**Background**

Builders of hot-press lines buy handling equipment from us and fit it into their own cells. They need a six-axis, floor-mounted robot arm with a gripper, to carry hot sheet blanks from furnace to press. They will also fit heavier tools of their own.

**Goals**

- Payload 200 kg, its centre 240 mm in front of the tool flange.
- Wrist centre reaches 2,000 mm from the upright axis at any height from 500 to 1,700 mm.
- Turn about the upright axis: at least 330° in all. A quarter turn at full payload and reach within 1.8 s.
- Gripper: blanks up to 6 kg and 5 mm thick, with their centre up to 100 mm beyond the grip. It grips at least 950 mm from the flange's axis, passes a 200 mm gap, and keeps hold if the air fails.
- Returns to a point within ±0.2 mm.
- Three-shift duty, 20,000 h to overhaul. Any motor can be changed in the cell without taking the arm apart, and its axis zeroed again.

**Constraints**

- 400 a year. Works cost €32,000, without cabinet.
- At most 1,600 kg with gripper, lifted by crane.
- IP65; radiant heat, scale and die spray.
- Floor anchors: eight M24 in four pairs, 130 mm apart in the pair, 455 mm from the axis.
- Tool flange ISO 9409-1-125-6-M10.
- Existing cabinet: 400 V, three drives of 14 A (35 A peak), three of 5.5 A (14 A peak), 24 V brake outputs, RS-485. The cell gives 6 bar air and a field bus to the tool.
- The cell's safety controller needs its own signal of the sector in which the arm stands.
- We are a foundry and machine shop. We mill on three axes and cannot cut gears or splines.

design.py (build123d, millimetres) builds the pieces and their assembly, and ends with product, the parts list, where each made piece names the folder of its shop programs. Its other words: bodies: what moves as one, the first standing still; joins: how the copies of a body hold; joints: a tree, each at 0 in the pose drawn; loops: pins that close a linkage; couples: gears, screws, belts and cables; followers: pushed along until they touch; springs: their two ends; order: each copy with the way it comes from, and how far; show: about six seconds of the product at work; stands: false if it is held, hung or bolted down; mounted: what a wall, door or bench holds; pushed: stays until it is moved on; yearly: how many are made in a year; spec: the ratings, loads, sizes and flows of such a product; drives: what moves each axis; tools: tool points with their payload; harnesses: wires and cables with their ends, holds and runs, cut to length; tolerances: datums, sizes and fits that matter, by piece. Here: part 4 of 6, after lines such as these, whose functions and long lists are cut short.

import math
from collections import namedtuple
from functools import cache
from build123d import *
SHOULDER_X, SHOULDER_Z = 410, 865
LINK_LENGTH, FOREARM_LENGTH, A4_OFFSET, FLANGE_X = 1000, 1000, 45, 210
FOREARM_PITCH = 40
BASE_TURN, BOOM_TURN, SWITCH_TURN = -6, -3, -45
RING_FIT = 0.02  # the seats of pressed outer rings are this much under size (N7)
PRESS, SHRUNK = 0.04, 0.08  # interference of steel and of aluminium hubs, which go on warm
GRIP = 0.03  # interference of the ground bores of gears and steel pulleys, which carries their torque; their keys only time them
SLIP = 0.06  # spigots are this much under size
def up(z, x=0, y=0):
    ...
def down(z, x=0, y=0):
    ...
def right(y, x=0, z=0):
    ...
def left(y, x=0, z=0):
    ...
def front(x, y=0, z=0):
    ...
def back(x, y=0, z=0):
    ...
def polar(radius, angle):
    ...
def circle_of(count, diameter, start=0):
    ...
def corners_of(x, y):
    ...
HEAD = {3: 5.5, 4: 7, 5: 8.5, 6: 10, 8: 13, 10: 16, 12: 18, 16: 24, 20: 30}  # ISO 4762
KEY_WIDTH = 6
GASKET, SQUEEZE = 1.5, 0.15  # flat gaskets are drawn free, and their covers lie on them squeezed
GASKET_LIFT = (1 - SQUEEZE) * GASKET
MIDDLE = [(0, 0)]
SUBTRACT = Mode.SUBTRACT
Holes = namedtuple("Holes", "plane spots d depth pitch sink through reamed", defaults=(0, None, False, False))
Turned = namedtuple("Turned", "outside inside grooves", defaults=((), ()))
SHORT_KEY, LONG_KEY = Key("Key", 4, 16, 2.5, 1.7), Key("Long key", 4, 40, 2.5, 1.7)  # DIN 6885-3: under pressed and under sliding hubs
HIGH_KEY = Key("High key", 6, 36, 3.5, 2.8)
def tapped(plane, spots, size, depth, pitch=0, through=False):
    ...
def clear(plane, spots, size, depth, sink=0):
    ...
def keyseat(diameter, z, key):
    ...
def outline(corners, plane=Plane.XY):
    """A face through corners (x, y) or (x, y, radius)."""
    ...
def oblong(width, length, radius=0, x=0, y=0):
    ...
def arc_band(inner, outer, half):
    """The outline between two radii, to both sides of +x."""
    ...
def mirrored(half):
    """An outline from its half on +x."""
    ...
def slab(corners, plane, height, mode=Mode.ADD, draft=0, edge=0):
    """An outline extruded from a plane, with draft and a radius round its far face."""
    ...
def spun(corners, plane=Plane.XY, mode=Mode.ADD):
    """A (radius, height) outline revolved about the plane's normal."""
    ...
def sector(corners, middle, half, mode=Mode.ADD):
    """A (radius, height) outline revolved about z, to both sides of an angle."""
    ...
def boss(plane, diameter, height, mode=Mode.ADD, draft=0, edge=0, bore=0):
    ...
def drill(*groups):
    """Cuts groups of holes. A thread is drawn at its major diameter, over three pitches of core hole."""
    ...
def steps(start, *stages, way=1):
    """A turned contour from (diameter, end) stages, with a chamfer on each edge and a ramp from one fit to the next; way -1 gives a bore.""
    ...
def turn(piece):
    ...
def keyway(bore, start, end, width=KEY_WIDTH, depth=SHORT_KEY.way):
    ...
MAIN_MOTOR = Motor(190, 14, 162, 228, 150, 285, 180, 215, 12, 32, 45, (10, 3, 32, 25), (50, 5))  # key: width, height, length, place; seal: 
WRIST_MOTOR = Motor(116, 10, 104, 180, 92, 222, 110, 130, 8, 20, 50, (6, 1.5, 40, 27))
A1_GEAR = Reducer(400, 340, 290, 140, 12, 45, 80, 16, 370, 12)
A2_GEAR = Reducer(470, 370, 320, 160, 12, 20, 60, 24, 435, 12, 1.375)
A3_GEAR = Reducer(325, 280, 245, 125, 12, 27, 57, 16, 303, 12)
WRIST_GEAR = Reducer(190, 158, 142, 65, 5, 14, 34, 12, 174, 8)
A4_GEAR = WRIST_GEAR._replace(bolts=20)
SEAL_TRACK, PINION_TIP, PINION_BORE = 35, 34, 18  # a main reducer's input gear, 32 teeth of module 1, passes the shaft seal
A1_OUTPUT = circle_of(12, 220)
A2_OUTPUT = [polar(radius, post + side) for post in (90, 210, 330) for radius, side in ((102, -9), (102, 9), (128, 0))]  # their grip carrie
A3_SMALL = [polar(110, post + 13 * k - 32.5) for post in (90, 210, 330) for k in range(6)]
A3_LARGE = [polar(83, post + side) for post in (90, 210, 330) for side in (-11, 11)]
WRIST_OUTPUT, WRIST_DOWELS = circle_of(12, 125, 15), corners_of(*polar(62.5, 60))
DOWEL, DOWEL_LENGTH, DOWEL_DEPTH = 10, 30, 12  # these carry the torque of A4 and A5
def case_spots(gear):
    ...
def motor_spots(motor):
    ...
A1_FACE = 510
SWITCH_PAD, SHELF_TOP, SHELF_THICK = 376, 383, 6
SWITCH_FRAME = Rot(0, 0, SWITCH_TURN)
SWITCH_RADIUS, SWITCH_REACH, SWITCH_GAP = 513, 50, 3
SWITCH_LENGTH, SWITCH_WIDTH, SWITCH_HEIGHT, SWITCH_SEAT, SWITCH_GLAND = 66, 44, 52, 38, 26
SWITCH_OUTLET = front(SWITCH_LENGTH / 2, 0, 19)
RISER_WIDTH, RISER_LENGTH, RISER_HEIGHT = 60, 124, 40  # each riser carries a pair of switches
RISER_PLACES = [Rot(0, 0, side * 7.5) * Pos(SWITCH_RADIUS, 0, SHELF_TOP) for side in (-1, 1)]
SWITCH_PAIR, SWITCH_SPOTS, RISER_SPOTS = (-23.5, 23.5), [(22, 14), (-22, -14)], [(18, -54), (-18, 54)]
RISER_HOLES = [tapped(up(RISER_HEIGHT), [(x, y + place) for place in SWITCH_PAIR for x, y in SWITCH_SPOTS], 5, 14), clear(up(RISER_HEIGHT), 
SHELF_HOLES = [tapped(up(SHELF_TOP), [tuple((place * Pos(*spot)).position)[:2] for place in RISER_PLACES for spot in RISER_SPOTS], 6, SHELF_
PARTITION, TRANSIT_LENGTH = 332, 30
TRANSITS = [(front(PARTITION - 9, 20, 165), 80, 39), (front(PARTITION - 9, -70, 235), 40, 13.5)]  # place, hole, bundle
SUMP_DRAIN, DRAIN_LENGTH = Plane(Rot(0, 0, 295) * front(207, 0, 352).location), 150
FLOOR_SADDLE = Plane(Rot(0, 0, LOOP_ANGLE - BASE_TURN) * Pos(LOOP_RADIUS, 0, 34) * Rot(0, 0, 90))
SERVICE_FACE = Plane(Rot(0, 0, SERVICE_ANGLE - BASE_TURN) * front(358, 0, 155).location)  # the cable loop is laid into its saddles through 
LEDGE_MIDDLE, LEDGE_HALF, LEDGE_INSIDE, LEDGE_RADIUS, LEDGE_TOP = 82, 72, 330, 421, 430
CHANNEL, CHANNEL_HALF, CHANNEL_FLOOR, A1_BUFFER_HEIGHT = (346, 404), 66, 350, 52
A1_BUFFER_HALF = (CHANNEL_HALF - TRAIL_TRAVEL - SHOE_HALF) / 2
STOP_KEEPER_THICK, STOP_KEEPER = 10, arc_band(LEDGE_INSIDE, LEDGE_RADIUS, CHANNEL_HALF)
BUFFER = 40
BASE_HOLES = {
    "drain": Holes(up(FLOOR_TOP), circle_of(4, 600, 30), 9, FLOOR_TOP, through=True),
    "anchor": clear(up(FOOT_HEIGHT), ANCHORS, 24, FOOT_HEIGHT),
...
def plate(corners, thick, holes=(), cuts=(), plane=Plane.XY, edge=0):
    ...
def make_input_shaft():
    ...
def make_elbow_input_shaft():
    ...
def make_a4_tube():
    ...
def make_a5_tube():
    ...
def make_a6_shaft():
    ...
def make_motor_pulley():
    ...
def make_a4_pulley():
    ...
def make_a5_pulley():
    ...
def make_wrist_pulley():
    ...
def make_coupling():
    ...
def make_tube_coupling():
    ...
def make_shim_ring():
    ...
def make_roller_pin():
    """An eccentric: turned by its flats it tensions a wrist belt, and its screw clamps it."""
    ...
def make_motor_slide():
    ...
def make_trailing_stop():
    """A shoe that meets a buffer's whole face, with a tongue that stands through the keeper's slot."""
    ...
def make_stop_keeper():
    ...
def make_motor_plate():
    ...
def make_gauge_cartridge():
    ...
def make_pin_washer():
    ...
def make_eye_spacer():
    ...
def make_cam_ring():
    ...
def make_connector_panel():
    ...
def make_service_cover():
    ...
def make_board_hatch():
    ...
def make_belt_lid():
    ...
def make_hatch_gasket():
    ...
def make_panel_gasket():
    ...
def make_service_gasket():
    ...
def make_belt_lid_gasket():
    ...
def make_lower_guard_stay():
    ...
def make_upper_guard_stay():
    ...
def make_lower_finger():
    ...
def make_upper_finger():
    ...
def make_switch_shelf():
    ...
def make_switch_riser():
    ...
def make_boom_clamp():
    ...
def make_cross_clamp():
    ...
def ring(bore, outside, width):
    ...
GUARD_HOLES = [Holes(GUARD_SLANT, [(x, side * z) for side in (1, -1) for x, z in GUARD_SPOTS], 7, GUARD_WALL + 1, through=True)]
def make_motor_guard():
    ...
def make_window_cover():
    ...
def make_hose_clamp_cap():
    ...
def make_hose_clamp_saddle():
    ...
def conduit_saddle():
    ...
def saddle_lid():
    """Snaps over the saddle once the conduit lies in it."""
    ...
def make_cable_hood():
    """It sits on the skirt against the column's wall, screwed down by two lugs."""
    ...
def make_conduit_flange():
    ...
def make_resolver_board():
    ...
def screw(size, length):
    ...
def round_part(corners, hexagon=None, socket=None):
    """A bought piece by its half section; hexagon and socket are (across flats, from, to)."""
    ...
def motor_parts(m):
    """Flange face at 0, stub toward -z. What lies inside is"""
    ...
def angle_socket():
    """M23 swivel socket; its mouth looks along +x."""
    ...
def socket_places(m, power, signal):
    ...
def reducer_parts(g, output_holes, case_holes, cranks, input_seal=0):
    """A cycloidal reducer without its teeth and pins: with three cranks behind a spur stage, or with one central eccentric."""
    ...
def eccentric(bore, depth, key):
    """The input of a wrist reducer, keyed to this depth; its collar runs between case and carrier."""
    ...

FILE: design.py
def mitre_gear(bore):
    """Apex at the origin, back face toward +z, one tooth on +x."""
    cone = MITRE_MODULE * MITRE_TEETH / math.sqrt(2)
    inner, root, seat_radius = 1 - MITRE_FACE / cone, 1.25 * MITRE_MODULE, (bore - GRIP) / 2
    heel = ((cone - root) / math.sqrt(2), (cone + root) / math.sqrt(2))
    flank = [(2.45, -root - 0.6), (2.3, -1.8), (1.8, 0), (0.7, MITRE_MODULE)]
    sections = [outline([(x * share, y * share) for x, y in mirrored(flank)], Plane(Rot(0, 45, 0) * Pos(0, 0, cone * share) * Rot(0, 0, -90))) for share in (inner + 0.002, 0.998)]
    tooth = Solid.make_loft([section.outer_wire() for section in sections], ruled=True)
    with BuildPart() as gear:
        spun([(seat_radius, heel[1] * inner), (heel[0] * inner, heel[1] * inner), heel, (sum(heel) - 35, 35), (MITRE_HUB / 2, 35), (MITRE_HUB / 2, MITRE_BACK), (seat_radius, MITRE_BACK)])
        add([Rot(0, 0, 360 * k / MITRE_TEETH) * tooth for k in range(MITRE_TEETH)])
        keyway(bore, 0, MITRE_BACK)
    return gear.part


def belt(teeth, other_teeth, centres, *rollers):
    """From a pulley at the origin to one on +x, under its rollers; its back without the teeth"""
    wheels = [(Vector(), pulley_rim(teeth) / 2), (Vector(centres, 0), pulley_rim(other_teeth) / 2)] + [(Vector(centres + r.origin.X, r.origin.Z), -ROLLER[1] / 2 - BELT_BACK) for r in rollers]
    normals = [math.degrees(math.atan2(b.Y - a.Y, b.X - a.X) - math.acos((ra - rb) / (b - a).length)) for (a, ra), (b, rb) in zip(wheels, wheels[1:] + wheels[:1])]
    with BuildPart() as band:
        for extra, mode in ((BELT_BACK, Mode.ADD), (0, SUBTRACT)):
            with BuildSketch():
                with BuildLine():
                    arcs = []
                    for (centre, r), on, off in zip(wheels, normals[-1:] + normals, normals):
                        wrap = (off - on) % math.copysign(360, r)
                        arcs.append(ThreePointArc(*(centre + Vector(*polar(r + extra, on + share * wrap)) for share in (0, 0.5, 1))))
                    for arc, following in zip(arcs, arcs[1:] + arcs[:1]):
                        Line(arc @ 1, following @ 0)
                make_face()
            extrude(amount=BELT_WIDTH, mode=mode)
    return band.part


def position_switch():
    """A cast case with a sensor head for each track, under a screwed lid that slopes toward the gland."""
    half, top = SWITCH_LENGTH / 2, up(SWITCH_HEIGHT)
    with BuildPart() as switch:
        slab(oblong(SWITCH_LENGTH, SWITCH_WIDTH, 7), Plane.XY, SWITCH_HEIGHT, edge=3)
        slab([(10, SWITCH_HEIGHT), (half, SWITCH_SEAT + 1), (half, SWITCH_HEIGHT)], right(SWITCH_WIDTH / 2), SWITCH_WIDTH, SUBTRACT)
        with BuildSketch(up(SWITCH_SEAT - 4)):
            Rectangle(SWITCH_LENGTH, SWITCH_WIDTH)
            RectangleRounded(SWITCH_LENGTH - 2, SWITCH_WIDTH - 2, 6, mode=SUBTRACT)
        extrude(amount=1.2, mode=SUBTRACT)
        slab(oblong(24, 34, 3, -4), top, 2, edge=1)
        boss(up(SWITCH_HEIGHT, -4), 6, 4, edge=1.5)
        for z in TRACKS:
            boss(back(-half + 3, 0, z + TRACK_WIDTH / 2 - SHELF_TOP - RISER_HEIGHT), 10, SWITCH_REACH - half + 3, edge=1)
        drill(clear(top, SWITCH_SPOTS, 5, SWITCH_HEIGHT, SWITCH_HEIGHT - SWITCH_SEAT))
        for x, y in SWITCH_SPOTS:
            boss(up(SWITCH_SEAT, x, -y), 9, SWITCH_HEIGHT, SUBTRACT)
            boss(up(SWITCH_SEAT, x, -y), HEAD[4], 4, edge=1)
    return switch.part


def trip_cam():
    """As long as its sector's arc. Drawn spread in its track; the screws that spread it are left off"""
    with BuildPart() as cam:
        slab(arc_band(TRACK_ROOT, SWITCH_RADIUS - SWITCH_REACH - SWITCH_GAP, CAM_HALF), up(-PRESS / 2), TRACK_WIDTH + PRESS)
    return cam.part


def power_inlet():
    with BuildPart() as inlet:
        slab(oblong(140, 44, 4), Plane.XY, 5)
        slab(oblong(116, 42, 5), Plane.XY, 29)
        slab(oblong(108, 34, 3), down(0), 8)
        for x in MODULE_PLACES:
            slab(oblong(MODULE_PITCH - 0.5, 30, 1, x), down(0), 16)
        slab(oblong(7, 12, 1, INLET_EARTH), down(0), 16)
        slab(oblong(108, 34, 3), down(29), 14, SUBTRACT)
        drill(clear(up(5), corners_of(65, 16), 4, 5))
    return inlet.part


def earth_bar():
    ways = [EARTH_PITCH * (k - (EARTH_WAYS - 1) / 2) for k in range(EARTH_WAYS)]
    with BuildPart() as bar:
        slab(oblong(10, 122), Plane.XY, EARTH_BAR_HEIGHT)
        for y in ways:
            boss(front(5, y, 7), 6, 5, edge=1)
        drill(clear(up(EARTH_BAR_HEIGHT), EARTH_BAR_SPOTS, 5, EARTH_BAR_HEIGHT), Holes(up(EARTH_BAR_HEIGHT), [(0, y) for y in ways], 5, 9))
    return bar.part


def press_seal(hole, bundle):
    """Drawn spread by its screws, and with the holes for the single cables as one"""
    return ring(bundle, hole + 1, TRANSIT_LENGTH)


TONG_THREADS, TONG_PORT = tapped(down(0), TONG_SPOTS, 6, 15), up(TONG_AXIS + TONG_WIDTH / 2 + 1, -TONG_LENGTH / 2 - 10)


def tong_body():
    x, z = TONG_PIVOT
    with BuildPart() as body:
        slab(mirrored([(TONG_WIDTH / 2, 0), (TONG_WIDTH / 2, TONG_AXIS + TONG_WIDTH / 2, 20)]), front(-TONG_LENGTH / 2), TONG_LENGTH)
        slab([(x - 13, z - 13), (TONG_LENGTH, z - 13), (TONG_LENGTH, z + 17), (x + 8, z + 17), (x + 8, TONG_AXIS + 9), (x - 13, TONG_AXIS + 9)], right(10.6), 21.2, SUBTRACT)
        boss(right(11, x, z), 10, 22)
        drill(TONG_THREADS)
    return body.part


def tong_barrel():
    with BuildPart() as barrel:
        boss(back(-TONG_LENGTH / 2, 0, TONG_AXIS), TONG_WIDTH - 1, TONG_BARREL, edge=5)
        boss(TONG_PORT.offset(-5), 12, 5)
    return barrel.part


def tong_jaw():
    x, z = TONG_PIVOT
    tip = FINGER_SPOTS[-1][0] + 8 - TONG_X
    with BuildPart() as jaw:
        boss(right(10.5, x, z), 22, 21)
        slab([(x - 8, TONG_JAW), (tip, TONG_JAW), (tip, TONG_JAW + 10), (x + 7, TONG_JAW + 10), (x + 5, TONG_AXIS + 5, 4), (x - 5, TONG_AXIS + 5, 4)], right(10.5), 21)
        boss(right(10.5, x, z), 10 + SLIP, 21, SUBTRACT)
        drill(clear(up(TONG_JAW + 10, -TONG_X), FINGER_SPOTS, 6, 10))
    return jaw.part


def gripper_pad():
    return round_part([(0, -FINGER_THICK), (3, -FINGER_THICK), (3, 0), (3.5, 0), (3.5, PAD_HEIGHT - 3), (1.5, PAD_HEIGHT), (0, PAD_HEIGHT)], (10, 0, 3))


def union_stator():
    """Screwed to the nose ring; an arm in front of its ports carries the lead's clamp. The flange's face lies at 0."""
    r, under = UNION_ROTOR / 2 + 0.5, UNION_GAP - UNION_THICK
    x, y, _ = CLIP_HOLE.plane.origin
    with BuildPart() as stator:
        spun([(r, under), (NOSE_RADIUS + 2, under, 2), (NOSE_RADIUS + 2, UNION_GAP, 1), (r + 7, UNION_GAP), (r + 7, -1), (r, -1)])
        slab([(NOSE_RADIUS - 6, under), (UNION_FACE, under, 6), (UNION_FACE, 44, 4), (NOSE_RADIUS + 1, 44), (NOSE_RADIUS + 1, 0), (NOSE_RADIUS - 6, 0)], right(22), 44)
        slab([(UNION_FACE, 10), (UNION_FACE, -22), (x + 8, y - 10, 4), (x + 8, y + 10, 4)], up(UNION_ARM - CLIP_HOLE.depth), CLIP_HOLE.depth)
        for port in UNION_INLETS:
            boss(port.offset(-8), 12, 8)
        drill(clear(down(under), circle_of(3, UNION_CIRCLE, 60), 5, UNION_THICK, UNION_SINK), CLIP_HOLE)
    return stator.part


def union_rotor():
    """Clamped between flange and adapter plate; its ports lie on a post that stands through that plate."""
    with BuildPart() as rotor:
        turn(Turned(steps(-UNION_THICK, (UNION_ROTOR, 0), (TOOL_FLANGE_CUTS[0].width - SLIP, 5))))
        boss(down(-UNION_THICK, *POST_SPOT), UNION_POST, ADAPTER_THICK + 40, edge=3)
        for port in UNION_OUTLETS:
            boss(port, 16, 4, SUBTRACT)
        drill(clear(Plane.XY, TOOL_SPOTS, 10, UNION_THICK), Holes(Plane.XY, TOOL_PIN, 10, UNION_THICK, through=True))
    return rotor.part


def wear_ring():
    """Two halves, screwed together round the hose, with a rib that lies in one of its grooves; drawn as one"""
    r, half = HOSE / 2, WEAR_RING_WIDTH / 2
    with BuildPart() as protector:
        spun([(r, -half), (r + 4, -half), (WEAR_RING / 2, 8 - half, 18), (WEAR_RING / 2, half - 8, 18), (r + 4, half), (r, half), (r, 2), (r - 3, 1), (r - 3, -1), (r, -2)])
        for side in (1, -1):
            slab(oblong(6, 1, 0, side * WEAR_RING / 2), up(-half), WEAR_RING_WIDTH, SUBTRACT)
            boss(right(-8, side * (r + 6)), 8, WEAR_RING, SUBTRACT)
            boss(right(-8, side * (r + 6)), HEAD[4], 4, edge=1)
    return protector.part


def stud_buffer(diameter, height, size, length):
    return round_part([(0, -length), (size / 2, -length), (size / 2, 0), (diameter / 2, 0), (diameter / 2, height, diameter / 10), (0, height)])


def cable_clip():
    """Takes the pull of the wrist lead off the rotary union's plugs; its trumpet keeps the lead from kinking."""
    eye = left(0, *CLIP_EYE)
    with BuildPart() as clip:
        boss(Plane.XY, 15, CLIP_FOOT)
        slab(oblong(16, 16, 0, -8), up(2), CLIP_FOOT - 2)
        spun([(10.5, -8), (10.5, 31, 40), (32, 43.4), (33.5, 40.8), (13.5, 29.3, 37), (13.5, -8)], eye)
        boss(eye.offset(-8), 21, 16, SUBTRACT)
        drill(clear(up(CLIP_FOOT), MIDDLE, 6, CLIP_FOOT))
    return clip.part


def end_hose():
    """Corrugated behind the guide; in front of it a bowed sleeve, whose shoulder is the stop, with wear ring and cuff."""
    r, bore, sleeve = HOSE / 2 - 0.5, HOSE_BORE / 2, 39
    folds = [(r - depth, z + step) for z in range(COLLAR + 4, -GUIDE_MOUTH - 16, 10) for depth, step in ((0, 0), (2.5, 2), (2.5, 4), (0, 6))]
    with BuildPart() as hose:
        spun([(bore, COLLAR - 20), (r, COLLAR - 20), (r, COLLAR - 12), (r - 2.5, COLLAR - 12), (r - 2.5, COLLAR - 8), (r, COLLAR - 6), *folds, (r, 39.5), (sleeve - 1, 39.5), (sleeve, 42), (sleeve, BOW_START), (bore, BOW_START)])
        with BuildSketch(up(BOW_START)):
            Circle(sleeve)
            Circle(bore, mode=SUBTRACT)
        revolve(axis=BOW_AXIS, revolution_arc=BOW_ANGLE)
        spun([(bore, 0), (sleeve, 0), (sleeve, 6), (47, 14, 8), (47, 32, 8), (sleeve, 40), (sleeve, CUFF - 34), (43, CUFF - 32), (43, CUFF, 6), (16, CUFF), (10, CUFF - 8, 8), (10, CUFF - 26), (bore, CUFF - 26)], Plane(BOW_END))
    return hose.part


def hose_collar():
    """Snaps into a groove of the hose's end, couples the hose to it, and seats the spring; its skirt ends the stroke on the spring's other seat."""
    r, skirt = HOSE / 2 - 0.5, SPRING_FITTED - TAKE_UP
    return round_part([(r, -44), (40, -44), (48, -32, 10), (48, -6, 6), (44, 0), (44, skirt), (40, skirt), (40, 0), (r, 0), (r, -8), (r - 0.8, -11.5), (r - 0.8, -12), (r, -12)])


def make_return_spring():
    return ring(SPRING_OUTSIDE - 2 * SPRING_WIRE, SPRING_OUTSIDE, SPRING_FITTED)


def valve_block():
    with BuildPart() as block:
        slab(oblong(90, 40, 3), Plane.XY, 40, edge=2)
        for z in VALVE_PORTS:
            boss(front(-55, 0, z), 12, 110)
        drill(clear(up(40), VALVE_SPOTS, 5, 40))
    return block.part


def eye_bolt():
    """DIN 580 M20."""
    with BuildPart() as bolt:
        spun([(0, -30), (10, -30), (10, 0), (20, 0), (20, 7), (11, 14), (0, 14)])
        with Locations(right(0, 0, 36.5)):
            Torus(28, 8)
    return bolt.part


def accumulator():
    """Two deep-drawn shells with round ends, welded at a seam; the oil port at 0, the gas valve at the far end."""
    r, inside = VESSEL_RADIUS, VESSEL_RADIUS - VESSEL_WALL
    return round_part([(5, -16), (11, -16), (11, 0), (15, 0), (15, VESSEL_NECK), (r, VESSEL_NECK, r - 16), (r, VESSEL_SEAM - 1), (r - 0.6, VESSEL_SEAM), (r, VESSEL_SEAM + 1), (r, VESSEL_LENGTH, r - 9), (8, VESSEL_LENGTH),
                       (8, VESSEL_LENGTH + 5, 2), (0, VESSEL_LENGTH + 5), (0, VESSEL_LENGTH - VESSEL_WALL), (inside, VESSEL_LENGTH - VESSEL_WALL, inside - 9), (inside, VESSEL_NECK + VESSEL_WALL, inside - 16), (5, VESSEL_NECK + VESSEL_WALL)])


def bellows():
    """Drawn closed, on the gland; its folds open as the cuff goes out with the rod"""
    folds = [(r, 12 + BELLOWS_PITCH * k / 2) for k, r in enumerate([31, *(r for crest in BELLOWS_CRESTS for r in (crest, BELLOWS_ROOT))])]
    crease = lambda k, r, z, inside: [(r - inside, z)] if k % 2 == inside else [(r - inside, z - 0.9), (r - inside, z + 0.9)]
    outer, inner = ([c for k, fold in enumerate(folds) for c in crease(k, *fold, inside)] for inside in (0, 1))
    with BuildPart() as sleeve:
        spun([(27.7, 0), (30, 0), (30, 8), (31, 8), *outer, (BELLOWS_ROOT, BELLOWS_LENGTH - 7), (BELLOWS_ROOT - 1, BELLOWS_LENGTH - 7), *inner[::-1], (27.7, 9)])
        drill(BELLOWS_VENTS)
    return sleeve.part


def ear_clamp(bore):
    with BuildPart() as clamp:
        boss(Plane.XY, bore + 1.2, 5)
        slab(oblong(7, 6, 1, 0, bore / 2), Plane.XY, 5)
        boss(Plane.XY, bore, 5, SUBTRACT)
    return clamp.part


def guide_strip(bore):
    """Cut from the roll, with a gap between its ends."""
    with BuildPart() as strip:
        sector(oblong(STRIP_THICK - RING_FIT, STRIP_WIDTH, 0, (bore + STRIP_THICK) / 2, STRIP_WIDTH / 2 + 0.1), 0, 178)
    return strip.part


def lip_seal(shaft, seat_size, width, start=0):
    """Drawn free: its lip stands an eighth of the section into the shaft."""
    inner, outer = shaft / 2, seat_size / 2
    return round_part([(inner, start), (outer, start), (outer, start + width), (inner, start + width), *((inner - (outer - inner) / 8, start + share * width) for share in (0.75, 0.25))])


def grommet(hole, bore):
    r = hole / 2
    return round_part([(bore / 2, -12), (r - 0.5, -12), (r + 0.4, -10), (r + 0.4, -2), (r, 0), (r + 5, 0), (r + 5, 4, 2), (bore / 2, 4, 3)])


def o_ring(bore, cord):
    with BuildPart() as seal:
        Torus((bore + cord) / 2, cord / 2)
    return seal.part


# ================================================================ places
BASE = Rot(0, 0, BASE_TURN)
LINK = Pos(SHOULDER_X, 0, SHOULDER_Z)
ARM = LINK * Pos(0, 0, LINK_LENGTH) * Rot(0, FOREARM_PITCH, 0)
LINE = ARM * Pos(0, 0, A4_OFFSET)
FORK = LINE * Pos(FOREARM_LENGTH, 0, 0)
SWING = FORK * Rot(0, 90 - FOREARM_PITCH, 0)
FLANGE = SWING * front(A6_FACE).location * Rot(0, 0, 90 - BOOM_TURN)
TOOL = FLANGE * Pos(0, 0, FLANGE_THICK) * Rot(180, 0, 0)
VALVES = TOOL * down(ADAPTER_UNDER, *VALVE_SPOT).location
BOOM_LINE = TOOL * Pos(0, 0, -BOOM_DROP)
CROSS_LINE = BOOM_LINE * Pos(BOOM_TIP, 0, CROSS_RISE) * Rot(0, 0, 90)
CROSS_FOOT = BOOM_LINE * Pos(BOOM_TIP, 0, CROSS_RISE - CROSS_DROP - CROSS_PLATE_THICK)
TONGS = [CROSS_FOOT * Pos(0, y, CROSS_PLATE_THICK) for y in TONG_PLACES]
BALANCER = Pos(PIVOT_X, BALANCER_Y, PIVOT_Z) * Rot(0, -BALANCER_TILT, 0)
ROD_EYE = BALANCER * Pos(BALANCER_SPAN, 0, 0)
FLIP, HALF_TURN, HERE = Rot(180, 0, 0), Rot(0, 0, 180), Location()


def at(frame, plane, lift=0):
    return frame * plane.location * Pos(0, 0, lift)


def each(frame, plane, spots, lift=0):
    return [frame * plane.location * Pos(x, y, lift) for x, y in spots]


def over(frame, holes, lift=0):
    return each(frame, holes.plane, holes.spots, lift)


GEARS = {"A1": at(HERE, up(A1_FACE)), "A2": at(LINK, right(A2_FACE)), "A3": at(LINK, right(A3_FACE, 0, LINK_LENGTH)),
         "A4": at(FORK, front(A4_FACE)), "A5": at(FORK, left(A5_FACE)), "A6": FLANGE}
CASES = {**GEARS, "A1": BASE * GEARS["A1"], "A3": at(ARM, right(A3_FACE)), "A5": at(SWING, left(A5_FACE)), "A6": at(SWING, front(A6_FACE))}
WRIST_AXES = ("A5", "A6")

MAIN_MOTORS = [at(HERE, up(A1_MOTOR_Z)) * Rot(0, 0, 90), at(LINK, left(A2_MOTOR_Y)) * HALF_TURN, at(ARM, left(A3_MOTOR_Y)) * Rot(0, 0, -90)]
MAIN_ROTORS = [at(HERE, up(A1_MOTOR_Z)), at(LINK, left(A2_MOTOR_Y)), at(LINK, left(A3_MOTOR_Y, 0, LINK_LENGTH))]
WRIST_MOTORS = [at(LINE, back(MOTOR_FACE, *place)) for place in MOTOR_PLACES]
MAIN_SOCKETS = [motor * place for motor, turns in zip(MAIN_MOTORS, ((-90, -60), (180, 180), (-30, -30))) for place in socket_places(MAIN_MOTOR, *turns)]
WRIST_SOCKETS = [motor * place for motor, swivel in zip(WRIST_MOTORS, (-45, -135, -120)) for place in socket_places(WRIST_MOTOR, swivel, swivel)]
PANEL_PLACE, HATCH_PLACE = at(BASE, BASE_HOLES["panel"].plane, GASKET_LIFT), at(HERE, right(HATCH_Y, HATCH_X, HATCH_Z))
EARTH_BAR_PLACE, CHANNEL_PLACE = at(PANEL_PLACE, down(0, *EARTH_BAR)), Rot(0, 0, LEDGE_MIDDLE) * Pos(0, 0, CHANNEL_FLOOR)
BOARD_PLACE, LID_LIFT = at(HATCH_PLACE, BOARD_FLOOR, BOARD_LIFT), RDC_FLANGE + (1 - SQUEEZE) * HATCH_GASKET
RISERS = [BASE * SWITCH_FRAME * place for place in RISER_PLACES]
SWITCHES = [riser * Pos(0, y, RISER_HEIGHT) for riser in RISERS for y in SWITCH_PAIR]
SHAFT_PLACES = {
    "Input shaft-1": MAIN_ROTORS[0] * FLIP, "Input shaft-2": MAIN_ROTORS[1] * FLIP, "Elbow input shaft-1": MAIN_ROTORS[2] * FLIP,
    "A5 cross shaft-1": at(FORK, right(0, A5_CROSS)) * HALF_TURN, "A6 cross shaft-1": at(FORK, right(0, A6_CROSS)) * HALF_TURN,
    "A5 input shaft-1": at(FORK, right(0)), "Idler sleeve-1": at(SWING, right(0)) * HALF_TURN, "A6 input shaft-1": at(SWING, front(0)) * HALF_TURN,
    "A5 pinion quill-1": at(FORK, back(A5_CROSS)), "A6 pinion shaft-1": at(FORK, back(A6_CROSS)),
    "A4 tube-1": at(LINE, front(0)), "A5 tube-1": at(LINE, front(0)), "A6 shaft-1": at(LINE, front(0)),
}
KEYS = [(key, copy, at(place, keyseat(shaft.diameter, z, key).plane)) for copy, place in SHAFT_PLACES.items() for shaft in [{**SHAFTS, **TUBES}[copy[:-2]]] for z, key in shaft.keys.items()]
CROSS_5, CROSS_6, A5_AXIS, IDLER, PINION, QUILL, SPINDLE = (
    SHAFT_PLACES[f"{name}-1"] for name in ("A5 cross shaft", "A6 cross shaft", "A5 input shaft", "Idler sleeve", "A6 input shaft", "A5 pinion quill", "A6 pinion shaft"))
MITRE_GEARS = [CROSS_5, SPINDLE, CROSS_6, PINION]
ROLLERS = [at(FORK, A5_ROLLER), at(FORK, A6_ROLLER)]
MOTOR_PULLEYS = [at(LINE, back(x + TEETH_WIDTH, *place)) for x, place in zip((A4_BELT_X, A5_BELT_X), MOTOR_PLACES)]
WRIST_PULLEYS = [at(CROSS_5, up(OUTER_BELT)), at(A5_AXIS, down(OUTER_BELT + TEETH_WIDTH)), at(CROSS_6, up(INNER_BELT))]
PLATE_PLACE = at(LINE, back(CASE_FACE))
GLAND_PLACE, PISTON_PLACE = at(BALANCER, front(HEAD_END)), at(BALANCER, front(ROD_START + ROD_SPIGOT))
NIPPLES = [at(at(LINK, right(CRANK_FACE, CRANK)), CRANK_PIN_HOLES[0].plane), at(at(BALANCER, right(-FOOT_THICK / 2)), BEARING_CAP_HOLES[1].plane)]
NOSE = CASES["A6"] * Pos(0, 0, -WRIST_GEAR.near)
UNION = CASES["A6"] * Pos(0, 0, FLANGE_THICK) * Rot(0, 0, UNION_TURN) * FLIP
CLIP = at(UNION, CLIP_HOLE.plane) * Rot(0, 0, -90)
STAND = Pos(STAND_X, STAND_Y, STAND_Z)
HOSE_CLAMPS = [over(STAND, HOSE_STAND_HOLES[0], CLAMP_FOOT)[0] * Rot(0, 0, -16),
               *(place * Rot(0, 0, turned) for place, turned in zip(each(LINK, RAIL_PLANE, HOSE_RAIL_HOLES[0].spots, RAIL_THICK + CLAMP_FOOT), (0, -15))),
               at(ARM, ARM_PAD) * Pos(0, HOLDER_REACH, -CLAMP_FOOT) * Rot(0, 0, GUIDE_TURN) * FLIP]
GUIDE = at(HOSE_CLAMPS[3], front(0))
INTERFACE = over(STAND, HOSE_STAND_HOLES[1])
SADDLES = [at(BASE, FLOOR_SADDLE), at(HERE, ROOF_SADDLE), at(HERE, SKIRT_SADDLE), at(LINK, LINK_SADDLE)]
BUFFERS = [place for frame, holes in ((HERE, COLUMN_HOLES), (ARM, FOREARM_HOLES)) for k in (1, 2) for place in over(frame, holes[f"stop {k}"])]
GAUGES = [A1_GAUGE.location, A2_GAUGE.location, at(ARM, A3_GAUGE), at(FORK, A4_GAUGE), at(FORK, A5_GAUGE), at(NOSE, NOSE_RING_HOLES[1].plane, -2)]
OIL_PLUGS = {"A1": over(HERE, COLUMN_HOLES["A1 oil"]), "A2": over(HERE, COLUMN_HOLES["oil"]), "link arm": over(LINK, LINK_HOLES["foot oil"]) + over(LINK, LINK_HOLES["head oil"]), "forearm": over(ARM, FOREARM_HOLES["oil"]),
             "fork": over(FORK, FORK_OIL), "swing body": [at(SWING, port.plane) for port in SWING_OIL], "cylinder": over(BALANCER, MANIFOLD_HOLES["plug"], BONDED_SEAL)}
TOOTHED_WASHER = 0.8  # under each earth screw, on a spot that is masked from the paint
EARTH_POINTS = [at(BASE, BASE_HOLES["earth"].plane, -BASE_HOLES["earth"].depth) * FLIP, *(at(frame, holes["earth"].plane) for frame, holes in ((HERE, COLUMN_HOLES), (LINK, LINK_HOLES), (ARM, FOREARM_HOLES)))]
BONDING_POINT = at(BASE, BASE_HOLES["bonding"].plane)

# Screws by their job: size, length, and the place of each head. All are class 12.9 with thread locker, and the reducers' faces take flange sealant
FASTENINGS = {
    "A1 case": (12, 55, over(BASE, BASE_HOLES["reducer"], A1_GEAR.far - A1_GEAR.near)),
    "panel": (6, 16, over(BASE, BASE_HOLES["panel"], GASKET_LIFT + PANEL_THICK)),
    "earth bar": (5, 16, each(EARTH_BAR_PLACE, up(EARTH_BAR_HEIGHT), EARTH_BAR_SPOTS)),
    "stop keeper": (8, 25, over(BASE, BASE_HOLES["stop keeper"], STOP_KEEPER_THICK)),
    "power inlet": (4, 10, over(PANEL_PLACE, PANEL_HOLES[0], 5)),
    "service cover": (6, 16, over(BASE, BASE_HOLES["service cover"], GASKET_LIFT + PANEL_THICK)),
    "shelf": (8, 16, over(BASE, BASE_HOLES["shelf"], SHELF_THICK)),
    "riser": (6, 50, over(BASE * SWITCH_FRAME, SHELF_HOLES[0], RISER_HEIGHT)),
    "switch": (5, 50, [place for riser in RISERS for place in over(riser, RISER_HOLES[0], SWITCH_SEAT)]),
    "floor saddle": (6, 20, over(BASE, BASE_HOLES["saddle"], 10)),
    "roof saddle": (6, 20, over(HERE, COLUMN_HOLES["roof saddle"], 10)),
    "skirt saddle": (6, 20, over(HERE, COLUMN_HOLES["skirt saddle"], 10)),
    "hood": (6, 20, over(HERE, COLUMN_HOLES["hood"], HOOD_LUG + WASHER)),
    "A1 output": (16, 55, over(HERE, COLUMN_HOLES["A1 reducer"], -18)),
    "A1 motor": (12, 30, over(HERE, COLUMN_HOLES["A1 motor"], MAIN_MOTOR.thick)),
    "A2 motor": (12, 30, over(HERE, COLUMN_HOLES["A2 motor"], MAIN_MOTOR.thick)),
    "A2 case": (12, 55, [cut.plane.location for cut in A2_SPOT_FACES]),
    "hatch": (6, 20, over(HERE, COLUMN_HOLES["hatch"], LID_LIFT + PANEL_THICK)),
    "board": (3, 6, each(BOARD_PLACE, up(BOARD_THICK), BOARD_SPOTS)),
    "stand": (8, 20, over(HERE, COLUMN_HOLES["stand"], STAND_THICK)),
    "pivot draw": (16, 260, [at(HERE, left(LUG_LEFT, PIVOT_X, PIVOT_Z), 8)]),
    "pivot end": (16, 30, [at(BALANCER, right(-EYE_WIDTH / 2), 8)]),
    "A2 output": (20, 160, each(GEARS["A2"], down(-0.8 * A2_GEAR.length), [(x, -y) for x, y in A2_OUTPUT])),
    "A3 small": (8, 50, over(LINK, LINK_HOLES["A3 small"])),
    "A3 large": (16, 55, over(LINK, LINK_HOLES["A3 large"], -6)),
    "link saddle": (6, 20, over(LINK, LINK_HOLES["saddle"], 10)),
    "rail": (10, 30, over(LINK, LINK_HOLES["rail"], RAIL_THICK)),
    "A3 case": (12, 55, over(ARM, FOREARM_HOLES["reducer"], A3_GEAR.far - A3_GEAR.near)),
    "A3 motor": (12, 30, over(ARM, FOREARM_HOLES["motor"], MAIN_MOTOR.thick)),
    "motor plate": (8, 35, over(ARM, FOREARM_HOLES["plate"], PLATE_THICK)),
    **{f"A{axis} motor": (8, length, each(motor, up(WRIST_MOTOR.thick), motor_spots(WRIST_MOTOR))) for axis, motor, length in zip((4, 5, 6), WRIST_MOTORS, (30, 30, 25))},
    "belt draw": (5, 60, [at(PLATE_PLACE, holes.plane) for holes in DRAW_HOLES]),
    "belt lid": (5, 16, [place for plane in BELT_WINDOWS for place in each(ARM, plane, BELT_LID_SPOTS, GASKET_LIFT + PANEL_THICK)]),
    "wrist housing": (10, 45, over(ARM, FOREARM_HOLES["housing"], HOUSING_FLOOR)),
    "A4 case": (8, 40, each(CASES["A4"], up(NECK_RING_FLOOR - A4_GEAR.near), case_spots(A4_GEAR))),
    "inlet": (6, 16, over(ARM, FOREARM_HOLES["inlet"], 6 + WASHER)),
    "clip": (6, 16, [CLIP * Pos(0, 0, CLIP_FOOT)]),
    "holder": (10, 30, over(ARM, FOREARM_HOLES["holder"], RAIL_THICK)),
    "stay": (6, 20, each(LINE, left(CASE_WIDTH / 2 + STAY_THICK), [(x, side * z) for side in (1, -1) for x, z in STAY_SPOTS])),
    "guard": (5, 20, over(LINE, GUARD_HOLES[0], STAY_THICK)),
    "keeper": (6, 12, over(FORK, FORK_HOLES["keeper"], KEEPER_THICK)),
    **{f"A{axis} roller": (8, 45, over(place, ROLLER_PIN_HOLES[0])) for axis, place in zip((5, 6), ROLLERS)},
    "A4 output": (8, 35, each(FORK, front(NECK_FLOOR), NECK_SPOTS, WASHER)),
    "crotch": (4, 12, [place for name in ("upper crotch", "lower crotch") for place in over(FORK, FORK_HOLES[name], GASKET_LIFT + CROTCH_THICK)]),
    "A5 output": (8, 35, over(FORK, FORK_HOLES["A5 reducer"], WASHER - 12)),
    "belt cover": (6, 20, over(FORK, FORK_HOLES["cover"], GASKET_LIFT + COVER_WELL)),
    "A5 case": (8, 35, over(SWING, SWING_HOLES["A5 reducer"], WRIST_GEAR.far - WRIST_GEAR.near)),
    "trunnion": (6, 35, over(IDLER, TRUNNION_HOLES[0], -10)),
    "A6 case": (8, 45, each(CASES["A6"], up(10 - WRIST_GEAR.near), case_spots(WRIST_GEAR))),
    "flange": (8, 20, over(FLANGE, TOOL_FLANGE_HOLES[0], -9)),
    "union": (5, 20, over(NOSE, UNION_THREADS, UNION_THICK - UNION_SINK)),
    "adapter": (10, 40, each(TOOL, down(ADAPTER_UNDER + 11), TOOL_SPOTS)),
    "valves": (5, 50, each(VALVES, up(40), VALVE_SPOTS)),
    "boom": (8, 110, over(at(TOOL, up(ADAPTER_UNDER)), ADAPTER_HOLES["clamp"])),
    "boom tip": (8, 45, each(CROSS_LINE, down(TIP_FOOT), TIP_LEG_SPOTS)),
    "cross tube": (6, 25, each(CROSS_LINE, up(CROSS_EAR), TIP_EAR_SPOTS)),
    "tong clamp": (6, 25, [place for x in CROSS_PLACES for place in each(CROSS_LINE, up(CROSS_EAR, x), CROSS_EAR_SPOTS)]),
    "cross plate": (6, 25, [place * FLIP for place in over(CROSS_FOOT, CROSS_PLATE_HOLES[0], -CROSS_PLATE_THICK)]),
    "tong": (6, 35, [place * FLIP for place in over(CROSS_FOOT, CROSS_PLATE_HOLES[1], -CROSS_PLATE_THICK - FINGER_THICK)]),
    "right finger": (6, 20, each(TONGS[0], up(TONG_JAW + 10), FINGER_SPOTS)),
    "left finger": (6, 20, each(TONGS[1], up(TONG_JAW + 10), FINGER_SPOTS)),
    "bearing cap": (6, 16, over(BALANCER, CYLINDER_FOOT_HOLES["cap"], 4)),
    "gland": (6, 25, over(BALANCER, MANIFOLD_HOLES["gland"], 12)),
    "strap": (6, 16, over(BALANCER, CYLINDER_FOOT_HOLES["strap"], STRAP_THICK) + over(BALANCER, MANIFOLD_HOLES["strap"], STRAP_THICK)),
    **{f"hose clamp {k + 1}": (6, 20, each(clamp, up(EAR_THICK + WASHER), CLAMP_EARS)) for k, clamp in enumerate(HOSE_CLAMPS)},
    **{f"hose clamp foot {k + 1}": (8, 16, [clamp * Pos(0, 0, WELL_FLOOR + WASHER - CLAMP_FOOT)]) for k, clamp in enumerate(HOSE_CLAMPS)},
}
WASHERS = {job: row for job, row in FASTENINGS.items() if job.startswith(("hose clamp", "hood", "inlet", "A4 output", "A5 output"))}  # 300 HV, under the heads that bear on plastic or on the fork


def on_shaft(frame, hole, shaft, length):
    return hole.d, length, over(frame, hole, hole.plane.origin.X + shaft / 2 + length)


SET_SCREWS = {
    **{f"A{k} shaft": on_shaft(place * FLIP, SOCKET_SCREW, MAIN_MOTOR.shaft, 8) for k, place in enumerate(MAIN_ROTORS, 1)},
    "crank pin": (10, 35, over(LINK, LINK_HOLES["crank lock"], CRANK_END - CRANK + CRANK_GROOVE / 2 + 35)),
}


def screws(size, length, table=FASTENINGS, shape=screw):
    return [place * shape(size, length) for s, l, places in table.values() if (s, l) == (size, length) for place in places]


def feathers(kind):
    feather = plate(oblong(KEY_WIDTH, kind.length, KEY_WIDTH / 2), kind.height)
    return [place * feather for key, _, place in KEYS if key == kind]


def washers(size):
    disc = ring(size + 0.4, 2 * size, WASHER)  # ISO 7089
    return [place * Pos(0, 0, -WASHER) * disc for s, _, places in WASHERS.values() if s == size for place in places]


FASTENERS = {"Washer M{}": WASHERS, "Screw M{}x{}": FASTENINGS, "Set screw M{}x{}": SET_SCREWS}


def screws_of(*jobs, kinds=FASTENERS):
    """The names of the copies that do these jobs."""
    counts, names = {}, []
    for kind in kinds:
        for job, (size, length, places) in FASTENERS[kind].items():
            name = kind.format(size, length)
            first = counts.get(name, 0)
            counts[name] = first + len(places)
            names += [f"{name}-{first + k + 1}" for k in range(len(places)) if job in jobs]
    return names


def case_holes(g):
    return clear(up(-g.near), case_spots(g), g.screw, g.far - g.near)


REDUCER_HOLES = {
    "A1": ([tapped(Plane.XY, A1_OUTPUT, 16, 26)], case_holes(A1_GEAR)),
    "A2": ([clear(Plane.XY, A2_OUTPUT, 20, A2_GEAR.length)], tapped(down(-A2_GEAR.far), case_spots(A2_GEAR), 12, A2_GEAR.far - A2_GEAR.near, through=True)),
    "A3": ([tapped(Plane.XY, A3_SMALL, 8, 17), tapped(Plane.XY, A3_LARGE, 16, 28)], case_holes(A3_GEAR)),
    **{kind: ([tapped(Plane.XY, WRIST_OUTPUT, 8, 15, through=True), Holes(Plane.XY, WRIST_DOWELS, DOWEL, DOWEL_DEPTH + 0.5, through=True)], case_holes(g)) for kind, g in (("A4", A4_GEAR), ("Wrist", WRIST_GEAR))},
}

if __name__ == "__main__":
    main, small = motor_parts(MAIN_MOTOR), motor_parts(WRIST_MOTOR)
    a1, a2, a3 = (reducer_parts(g, *REDUCER_HOLES[axis], True) for axis, g in (("A1", A1_GEAR), ("A2", A2_GEAR), ("A3", A3_GEAR)))
    a4, wrist = reducer_parts(A4_GEAR, *REDUCER_HOLES["A4"], False, 70), reducer_parts(WRIST_GEAR, *REDUCER_HOLES["Wrist"], False)
    socket, switch, eye = angle_socket(), position_switch(), eye_bolt()
    input_shaft, motor_pulley, wrist_pulley, cartridge = make_input_shaft(), make_motor_pulley(), make_wrist_pulley(), make_gauge_cartridge()
    washer, spacer, saddle, lid = make_pin_washer(), make_eye_spacer(), conduit_saddle(), saddle_lid()
    clamp_cap, clamp_saddle, boom_clamp, cross_clamp = make_hose_clamp_cap(), make_hose_clamp_saddle(), make_boom_clamp(), make_cross_clamp()
    lower_finger, upper_finger, body, jaw, pad = make_lower_finger(), make_upper_finger(), tong_body(), tong_jaw(), gripper_pad()
    mitre_20, mitre_30, bearing_6004, bearing_61906, eye_bearing = mitre_gear(20), mitre_gear(30), ring(20, 42, 12), ring(30, 47, 9), ring(EYE_BORE, EYE_OUTSIDE, EYE_WIDTH)
    plug = round_part([(0, -12), (9, -12), (9, 0), (11.5, 0), (11.5, 4, 1), (0, 4)], socket=(8, -4, 4))  # DIN 908
    buffer, wrist_buffer, slot_buffer = stud_buffer(BUFFER, BUFFER_HEIGHT, 10, BUFFER_STUD), stud_buffer(*A5_BUFFER, 6, 10), plate(arc_band(CHANNEL[0] - 0.5, CHANNEL[1] + 0.5, A1_BUFFER_HALF), A1_BUFFER_HEIGHT)
    gland = round_part([(3.5, -8), (6, -8), (6, 0), (7, 0), (7, 19, 3), (2.7, 19), (2.7, 9), (3.5, 8)]) + round_part([(4, 0), (7, 0), (7, 4), (4, 4)], (15, 0, 4)) - Cylinder(3.5, 16)
    switch_gland = round_part([(0, 0), (12.5, 0), (12.5, 4), (10, 4), (10, 8), (11.5, 8), (11.5, SWITCH_GLAND, 7), (0, SWITCH_GLAND)], (24, 8, 17))
    panel_socket = round_part([(0, -14), (10, -14), (10, 0), (11.5, 0), (11.5, 24), (9, 24), (9, 10), (0, 10)], (27, 0, 5))
    air_inlet = round_part([(2.5, -16), (6, -16), (6, 0), (8.5, 0), (8.5, 6), (7, 6), (7, 20), (2.5, 20)])
    valve = round_part([(0, -12), (6, -12), (6, 0), (8, 0), (8, 16), (10, 16), (10, 34, 2), (0, 34)], (19, 0, 8))
    nipple = round_part([(0, -5.5), (5, -5.5), (5, 3), (2.4, 5), (2.4, 7), (3.25, 8), (2.2, 10.5), (0, 10.5)], (11, 0, 3))  # DIN 71412 A
    sunk_screw = round_part([(0, -30), (2.5, -30), (3, -29.5), (3, -3.72), (6.72, 0), (0, 0)], socket=(4, -2.5, 0))
    post = round_part([(0, -4), (1.5, -4), (1.5, 0), (2.7, 0), (2.7, BOARD_LIFT), (1.5, BOARD_LIFT), (1.5, 3.5), (0, 3.5)], (5.5, 0, 3))
    nut = round_part([(0, 0), (7.1, 0), (7.1, 1.1), (4.7, 2), (4.7, 9.1, 1), (0, 9.1)], (10, 1, 6)) - Cylinder(3, 20)  # DIN 6926
    rivet_nut = round_part([(2.5, -14), (3.5, -14), (3.5, -6), (5, -6), (5, -GUARD_WALL), (3.52, -GUARD_WALL), (3.52, 0), (2.8, 0), (2.8, -6), (2.5, -6)])
    cam, rod_stud = trip_cam(), turned_piece(Turned(steps(-50, (20, 0))))
    coupling, shim, roller_pin, motor_slide, roller = make_coupling(), make_shim_ring(), make_roller_pin(), make_motor_slide(), ring(*ROLLER)

    motor_seal, cross_seal, port_seal, earth_washer = o_ring(172, 4), lip_seal(25, 42.2, 7), ring(12.7, 18, BONDED_SEAL), ring(6.4, 11, TOOTHED_WASHER)
    feeler = round_part([(0, -12.5), (1.2, -11.8), (1.2, -10), (2.04, -10), (2.04, 21), (1.2, 21), (1.2, 28), (0, 28)])  # the sleeve is drawn over its knurl
    boom_nut = round_part([(0, 0), (6, 0), (6, 6.8), (0, 6.8)], (13, 0, 6.8)) - Cylinder(4, 20)  # ISO 4032
    assembly = Compound(children=[
        BASE * make_base_frame(),  # Base frame-1
        at(BASE, BASE_HOLES["panel"].plane) * make_panel_gasket(),  # Panel gasket-1
        PANEL_PLACE * make_connector_panel(),  # Connector panel-1
        EARTH_BAR_PLACE * earth_bar(),  # Earth bar-1
        PANEL_PLACE * Pos(*POWER_INLET, PANEL_THICK) * power_inlet(),  # Motor inlet-1
        *[place * panel_socket for place in over(PANEL_PLACE, PANEL_HOLES[1])],  # Signal inlet
        *[place * air_inlet for place in over(PANEL_PLACE, PANEL_HOLES[2])],  # Air inlet
        *[place * earth_washer for place in EARTH_POINTS],  # Earth washer
        *[place * Pos(0, 0, TOOTHED_WASHER) * screw(6, 12) for place in EARTH_POINTS],  # Earth screw
        BONDING_POINT * ring(8.4, 15, TOOTHED_WASHER),  # Bonding washer-1
        BONDING_POINT * Pos(0, 0, TOOTHED_WASHER) * screw(8, 16),  # Bonding screw-1
        at(BASE, SERVICE_FACE) * make_service_gasket(),  # Service gasket-1
        at(BASE, SERVICE_FACE, GASKET_LIFT) * make_service_cover(),  # Service cover-1
        at(BASE, TRANSITS[0][0]) * press_seal(*TRANSITS[0][1:]),  # Cable transit-1
        at(BASE, TRANSITS[1][0]) * press_seal(*TRANSITS[1][1:]),  # Switch transit-1
        CHANNEL_PLACE * make_trailing_stop(),  # Trailing stop-1
        *[CHANNEL_PLACE * Rot(0, 0, side * (CHANNEL_HALF - A1_BUFFER_HALF)) * slot_buffer for side in (-1, 1)],  # A1 buffer
        at(BASE, BASE_HOLES["stop keeper"].plane) * make_stop_keeper(),  # Stop keeper-1
        at(BASE, SUMP_DRAIN) * round_part([(5, -18), (9, -18), (9, 0), (11, 0), (11, DRAIN_LENGTH), (5, DRAIN_LENGTH)], (24, DRAIN_LENGTH, DRAIN_LENGTH + 12)),  # Drain tube-1
        over(BASE, BASE_HOLES["switch cable"])[0] * grommet(24, 17),  # Base grommet-1
        BASE * SWITCH_FRAME * make_switch_shelf(),  # Switch shelf-1
        *[place * riser for riser in [make_switch_riser()] for place in RISERS],  # Switch riser
        *[place * switch for place in SWITCHES],  # Position switch
        *[at(place, SWITCH_OUTLET) * switch_gland for place in SWITCHES],  # Switch gland
        *[place * saddle for place in SADDLES],  # Conduit saddle
        *[place * lid for place in SADDLES],  # Saddle lid
        HERE * make_rotating_column(),  # Rotating column-1
        HERE * make_cam_ring(),  # Cam ring-1
        *[place * sunk_screw for place in over(HERE, COLUMN_HOLES["cam ring"])],  # Cam ring screw
        at(HERE, RATING_PLATE) * plate(oblong(88, 62, 3), 0.5),  # Rating plate-1
        HERE * make_cable_hood(),  # Cable hood-1
        *[Rot(0, 0, angle) * Pos(0, 0, z) * cam for angle, z in zip(CAM_ANGLES, TRACKS)],  # Trip cam
        HATCH_PLACE * make_resolver_box(),  # Resolver box-1
        *[place * gland for place in over(HATCH_PLACE, RDC_HOLES["gland"])],  # Cable gland
        HATCH_PLACE * Pos(0, 0, RDC_FLANGE) * make_hatch_gasket(),  # Hatch gasket-1
        HATCH_PLACE * Pos(0, 0, LID_LIFT) * make_board_hatch(),  # Board hatch-1
        over(HATCH_PLACE, HATCH_VENT, LID_LIFT)[0] * round_part([(0, -6), (6, -6), (6, 0), (9, 0), (9, 30, 3), (0, 30)], (19, 0, 5)),  # Hatch vent-1
        *[place * post for place in over(HATCH_PLACE, RDC_HOLES["post"])],  # Board post
        BOARD_PLACE * make_resolver_board(),  # Resolver board-1
        *[place * Rot(0, 0, turn_by) * eye for place, turn_by in zip(over(HERE, COLUMN_HOLES["bowl eye"]) + over(HERE, COLUMN_HOLES["lug eye"]), (60, 0, 0))],  # Eye bolt
        *[place * buffer for place in BUFFERS],  # Stop buffer
        *[at(FORK, plane) * wrist_buffer for plane in A5_STOPS],  # Wrist buffer
        *[place * cartridge for place in GAUGES],  # Gauge cartridge
        *[place * feeler for place in GAUGES],  # Feeler pin
        *[place * plug for places in OIL_PLUGS.values() for place in places],  # Oil plug
        *[place * main["case"] for place in MAIN_MOTORS],  # Main motor case
        *[place * main["stator"] for place in MAIN_MOTORS],  # Main motor stator
        *[place * main["front bearing"] for place in MAIN_MOTORS],  # Main motor front bearing
        *[place * main["rear bearing"] for place in MAIN_MOTORS],  # Main motor rear bearing
        *[place * main["brake"] for place in MAIN_MOTORS],  # Main motor brake
        *[place * main["resolver"] for place in MAIN_MOTORS],  # Main motor resolver
        *[place * main["seal"] for place in MAIN_MOTORS],  # Main motor seal
        *[place * main["rotor"] for place in MAIN_ROTORS],  # Main motor rotor
        *[place * small["case"] for place in WRIST_MOTORS],  # Wrist motor case
        *[place * small["stator"] for place in WRIST_MOTORS],  # Wrist motor stator
        *[place * small["front bearing"] for place in WRIST_MOTORS],  # Wrist motor front bearing
        *[place * small["rear bearing"] for place in WRIST_MOTORS],  # Wrist motor rear bearing
        *[place * small["brake"] for place in WRIST_MOTORS],  # Wrist motor brake
        *[place * small["resolver"] for place in WRIST_MOTORS],  # Wrist motor resolver
        *[place * small["rotor"] for place in WRIST_MOTORS],  # Wrist motor rotor
        *[place * socket for place in MAIN_SOCKETS],  # Main motor socket
        *[place * socket for place in WRIST_SOCKETS],  # Wrist motor socket
        *[place * Pos(0, 0, -5.5) * motor_seal for place in MAIN_MOTORS],  # Motor O-ring
        CASES["A1"] * a1["case"],  # A1 reducer case-1
        CASES["A1"] * a1["seal"],  # A1 reducer seal-1
        CASES["A1"] * a1["front bearing"],  # A1 reducer front bearing-1
        CASES["A1"] * a1["rear bearing"],  # A1 reducer rear bearing-1
        GEARS["A1"] * a1["carrier"],  # A1 reducer carrier-1
        GEARS["A1"] * a1["front disc"],  # A1 reducer front disc-1
        GEARS["A1"] * a1["rear disc"],  # A1 reducer rear disc-1
        GEARS["A1"] * a1["input"],  # A1 reducer input-1
        *[GEARS["A1"] * place * a1["crank"] for place in a1["crank places"]],  # A1 reducer crank
        CASES["A2"] * a2["case"],  # A2 reducer case-1
        CASES["A2"] * a2["seal"],  # A2 reducer seal-1
        CASES["A2"] * a2["front bearing"],  # A2 reducer front bearing-1
        CASES["A2"] * a2["rear bearing"],  # A2 reducer rear bearing-1
        GEARS["A2"] * a2["carrier"],  # A2 reducer carrier-1
        GEARS["A2"] * a2["front disc"],  # A2 reducer front disc-1
        GEARS["A2"] * a2["rear disc"],  # A2 reducer rear disc-1
        GEARS["A2"] * a2["input"],  # A2 reducer input-1
        *[GEARS["A2"] * place * a2["crank"] for place in a2["crank places"]],  # A2 reducer crank
        CASES["A3"] * a3["case"],  # A3 reducer case-1
        CASES["A3"] * a3["seal"],  # A3 reducer seal-1
        CASES["A3"] * a3["front bearing"],  # A3 reducer front bearing-1
        CASES["A3"] * a3["rear bearing"],  # A3 reducer rear bearing-1
        GEARS["A3"] * a3["carrier"],  # A3 reducer carrier-1
        GEARS["A3"] * a3["front disc"],  # A3 reducer front disc-1
        GEARS["A3"] * a3["rear disc"],  # A3 reducer rear disc-1
        GEARS["A3"] * a3["input"],  # A3 reducer input-1
        *[GEARS["A3"] * place * a3["crank"] for place in a3["crank places"]],  # A3 reducer crank
        CASES["A4"] * a4["case"],  # A4 reducer case-1
        CASES["A4"] * a4["seal"],  # A4 reducer seal-1
        CASES["A4"] * lip_seal(62, 70, 5, -A4_GEAR.length),  # A4 reducer input seal-1
        CASES["A4"] * a4["front bearing"],  # A4 reducer front bearing-1
        CASES["A4"] * a4["rear bearing"],  # A4 reducer rear bearing-1
        GEARS["A4"] * a4["carrier"],  # A4 reducer carrier-1
        GEARS["A4"] * a4["front disc"],  # A4 reducer front disc-1
        GEARS["A4"] * a4["rear disc"],  # A4 reducer rear disc-1
        GEARS["A4"] * eccentric(50, 46, LONG_KEY),  # A4 reducer input-1
        GEARS["A4"] * lip_seal(35, 50.2, 7, -14),  # Quill seal-1
        *[CASES[axis] * wrist["case"] for axis in WRIST_AXES],  # Wrist reducer case
        *[CASES[axis] * wrist["seal"] for axis in WRIST_AXES],  # Wrist reducer seal
        *[CASES[axis] * wrist["front bearing"] for axis in WRIST_AXES],  # Wrist reducer front bearing
        *[CASES[axis] * wrist["rear bearing"] for axis in WRIST_AXES],  # Wrist reducer rear bearing
        *[GEARS[axis] * wrist["carrier"] for axis in WRIST_AXES],  # Wrist reducer carrier
        *[GEARS[axis] * wrist["front disc"] for axis in WRIST_AXES],  # Wrist reducer front disc
        *[GEARS[axis] * wrist["rear disc"] for axis in WRIST_AXES],  # Wrist reducer rear disc
        *[place * sleeve for sleeve in [eccentric(20, INPUT_DEPTH + END_FLOAT, HIGH_KEY)] for place in (GEARS["A5"], CASES["A6"] * HALF_TURN)],  # Wrist reducer input
        *[SHAFT_PLACES[f"Input shaft-{k}"] * input_shaft for k in (1, 2)],  # Input shaft
        SHAFT_PLACES["Elbow input shaft-1"] * make_elbow_input_shaft(),  # Elbow input shaft-1
        at(ARM, left(-93)) * lip_seal(SEAL_TRACK, 47.2, 7),  # Shaft seal-1
        *feathers(SHORT_KEY),  # Key
        *feathers(LONG_KEY),  # Long key
        *feathers(HIGH_KEY),  # High key
        LINK * make_link_arm(),  # Link arm-1
        at(LINK, WINDOW_PLANE) * make_window_cover(),  # Window cover-1
        ARM * make_forearm(),  # Forearm-1
        at(ARM, ARM_CAP) * round_part([(0, 0), (41, 0), (41, -9), (44.5, -9), (45.6, -7), (45.6, -2), (45, 0), (50, 0), (50, 3, 2), (0, 3)]),  # Forearm cap-1
        at(ARM, INLET_PLANE) * make_conduit_flange(),  # Conduit flange-1
        at(ARM, OUTLET_PLANE) * grommet(50, 44),  # Forearm grommet-1
        PLATE_PLACE * make_motor_plate(),  # Motor plate-1
        *[at(ARM, plane) * gasket for gasket in [make_belt_lid_gasket()] for plane in BELT_WINDOWS],  # Belt lid gasket
        *[at(ARM, plane, GASKET_LIFT) * cover for cover in [make_belt_lid()] for plane in BELT_WINDOWS],  # Belt lid
        *[PLATE_PLACE * way * Pos(0, BELT_CENTRES) * motor_slide for way in (HALF_TURN, HERE)],  # Motor slide
        *[place * pin for pin in [turned_piece(Turned(steps(0, (8, 24))))] for place in over(ARM, FOREARM_HOLES["dowel"], -12)],  # Plate dowel
        LINE * make_motor_guard(),  # Motor guard-1
        LINE * make_upper_guard_stay(),  # Upper guard stay-1
        LINE * make_lower_guard_stay(),  # Lower guard stay-1
        *[place * rivet_nut for place in over(LINE, GUARD_HOLES[0])],  # Rivet nut
        at(LINE, front(0)) * make_a4_tube(),  # A4 tube-1
        at(LINE, front(0)) * make_a5_tube(),  # A5 tube-1
        at(LINE, front(0)) * make_a6_shaft(),  # A6 shaft-1
        at(LINE, front(A4_BELT_X)) * make_a4_pulley(),  # A4 pulley-1
        at(LINE, front(A5_BELT_X)) * make_a5_pulley(),  # A5 pulley-1
        *[place * motor_pulley for place in MOTOR_PULLEYS],  # Motor pulley
        *[at(LINE, front(x + 1)) * Rot(0, 0, way) * band for band in [belt(32, 22, BELT_CENTRES)] for x, way in ((A4_BELT_X, 90), (A5_BELT_X, -90))],  # Arm belt
        *[at(LINE, front(x)) * coupling for x in COUPLING_STARTS],  # Coupling
        at(LINE, front(TUBE_COUPLING_START)) * make_tube_coupling(),  # Tube coupling-1
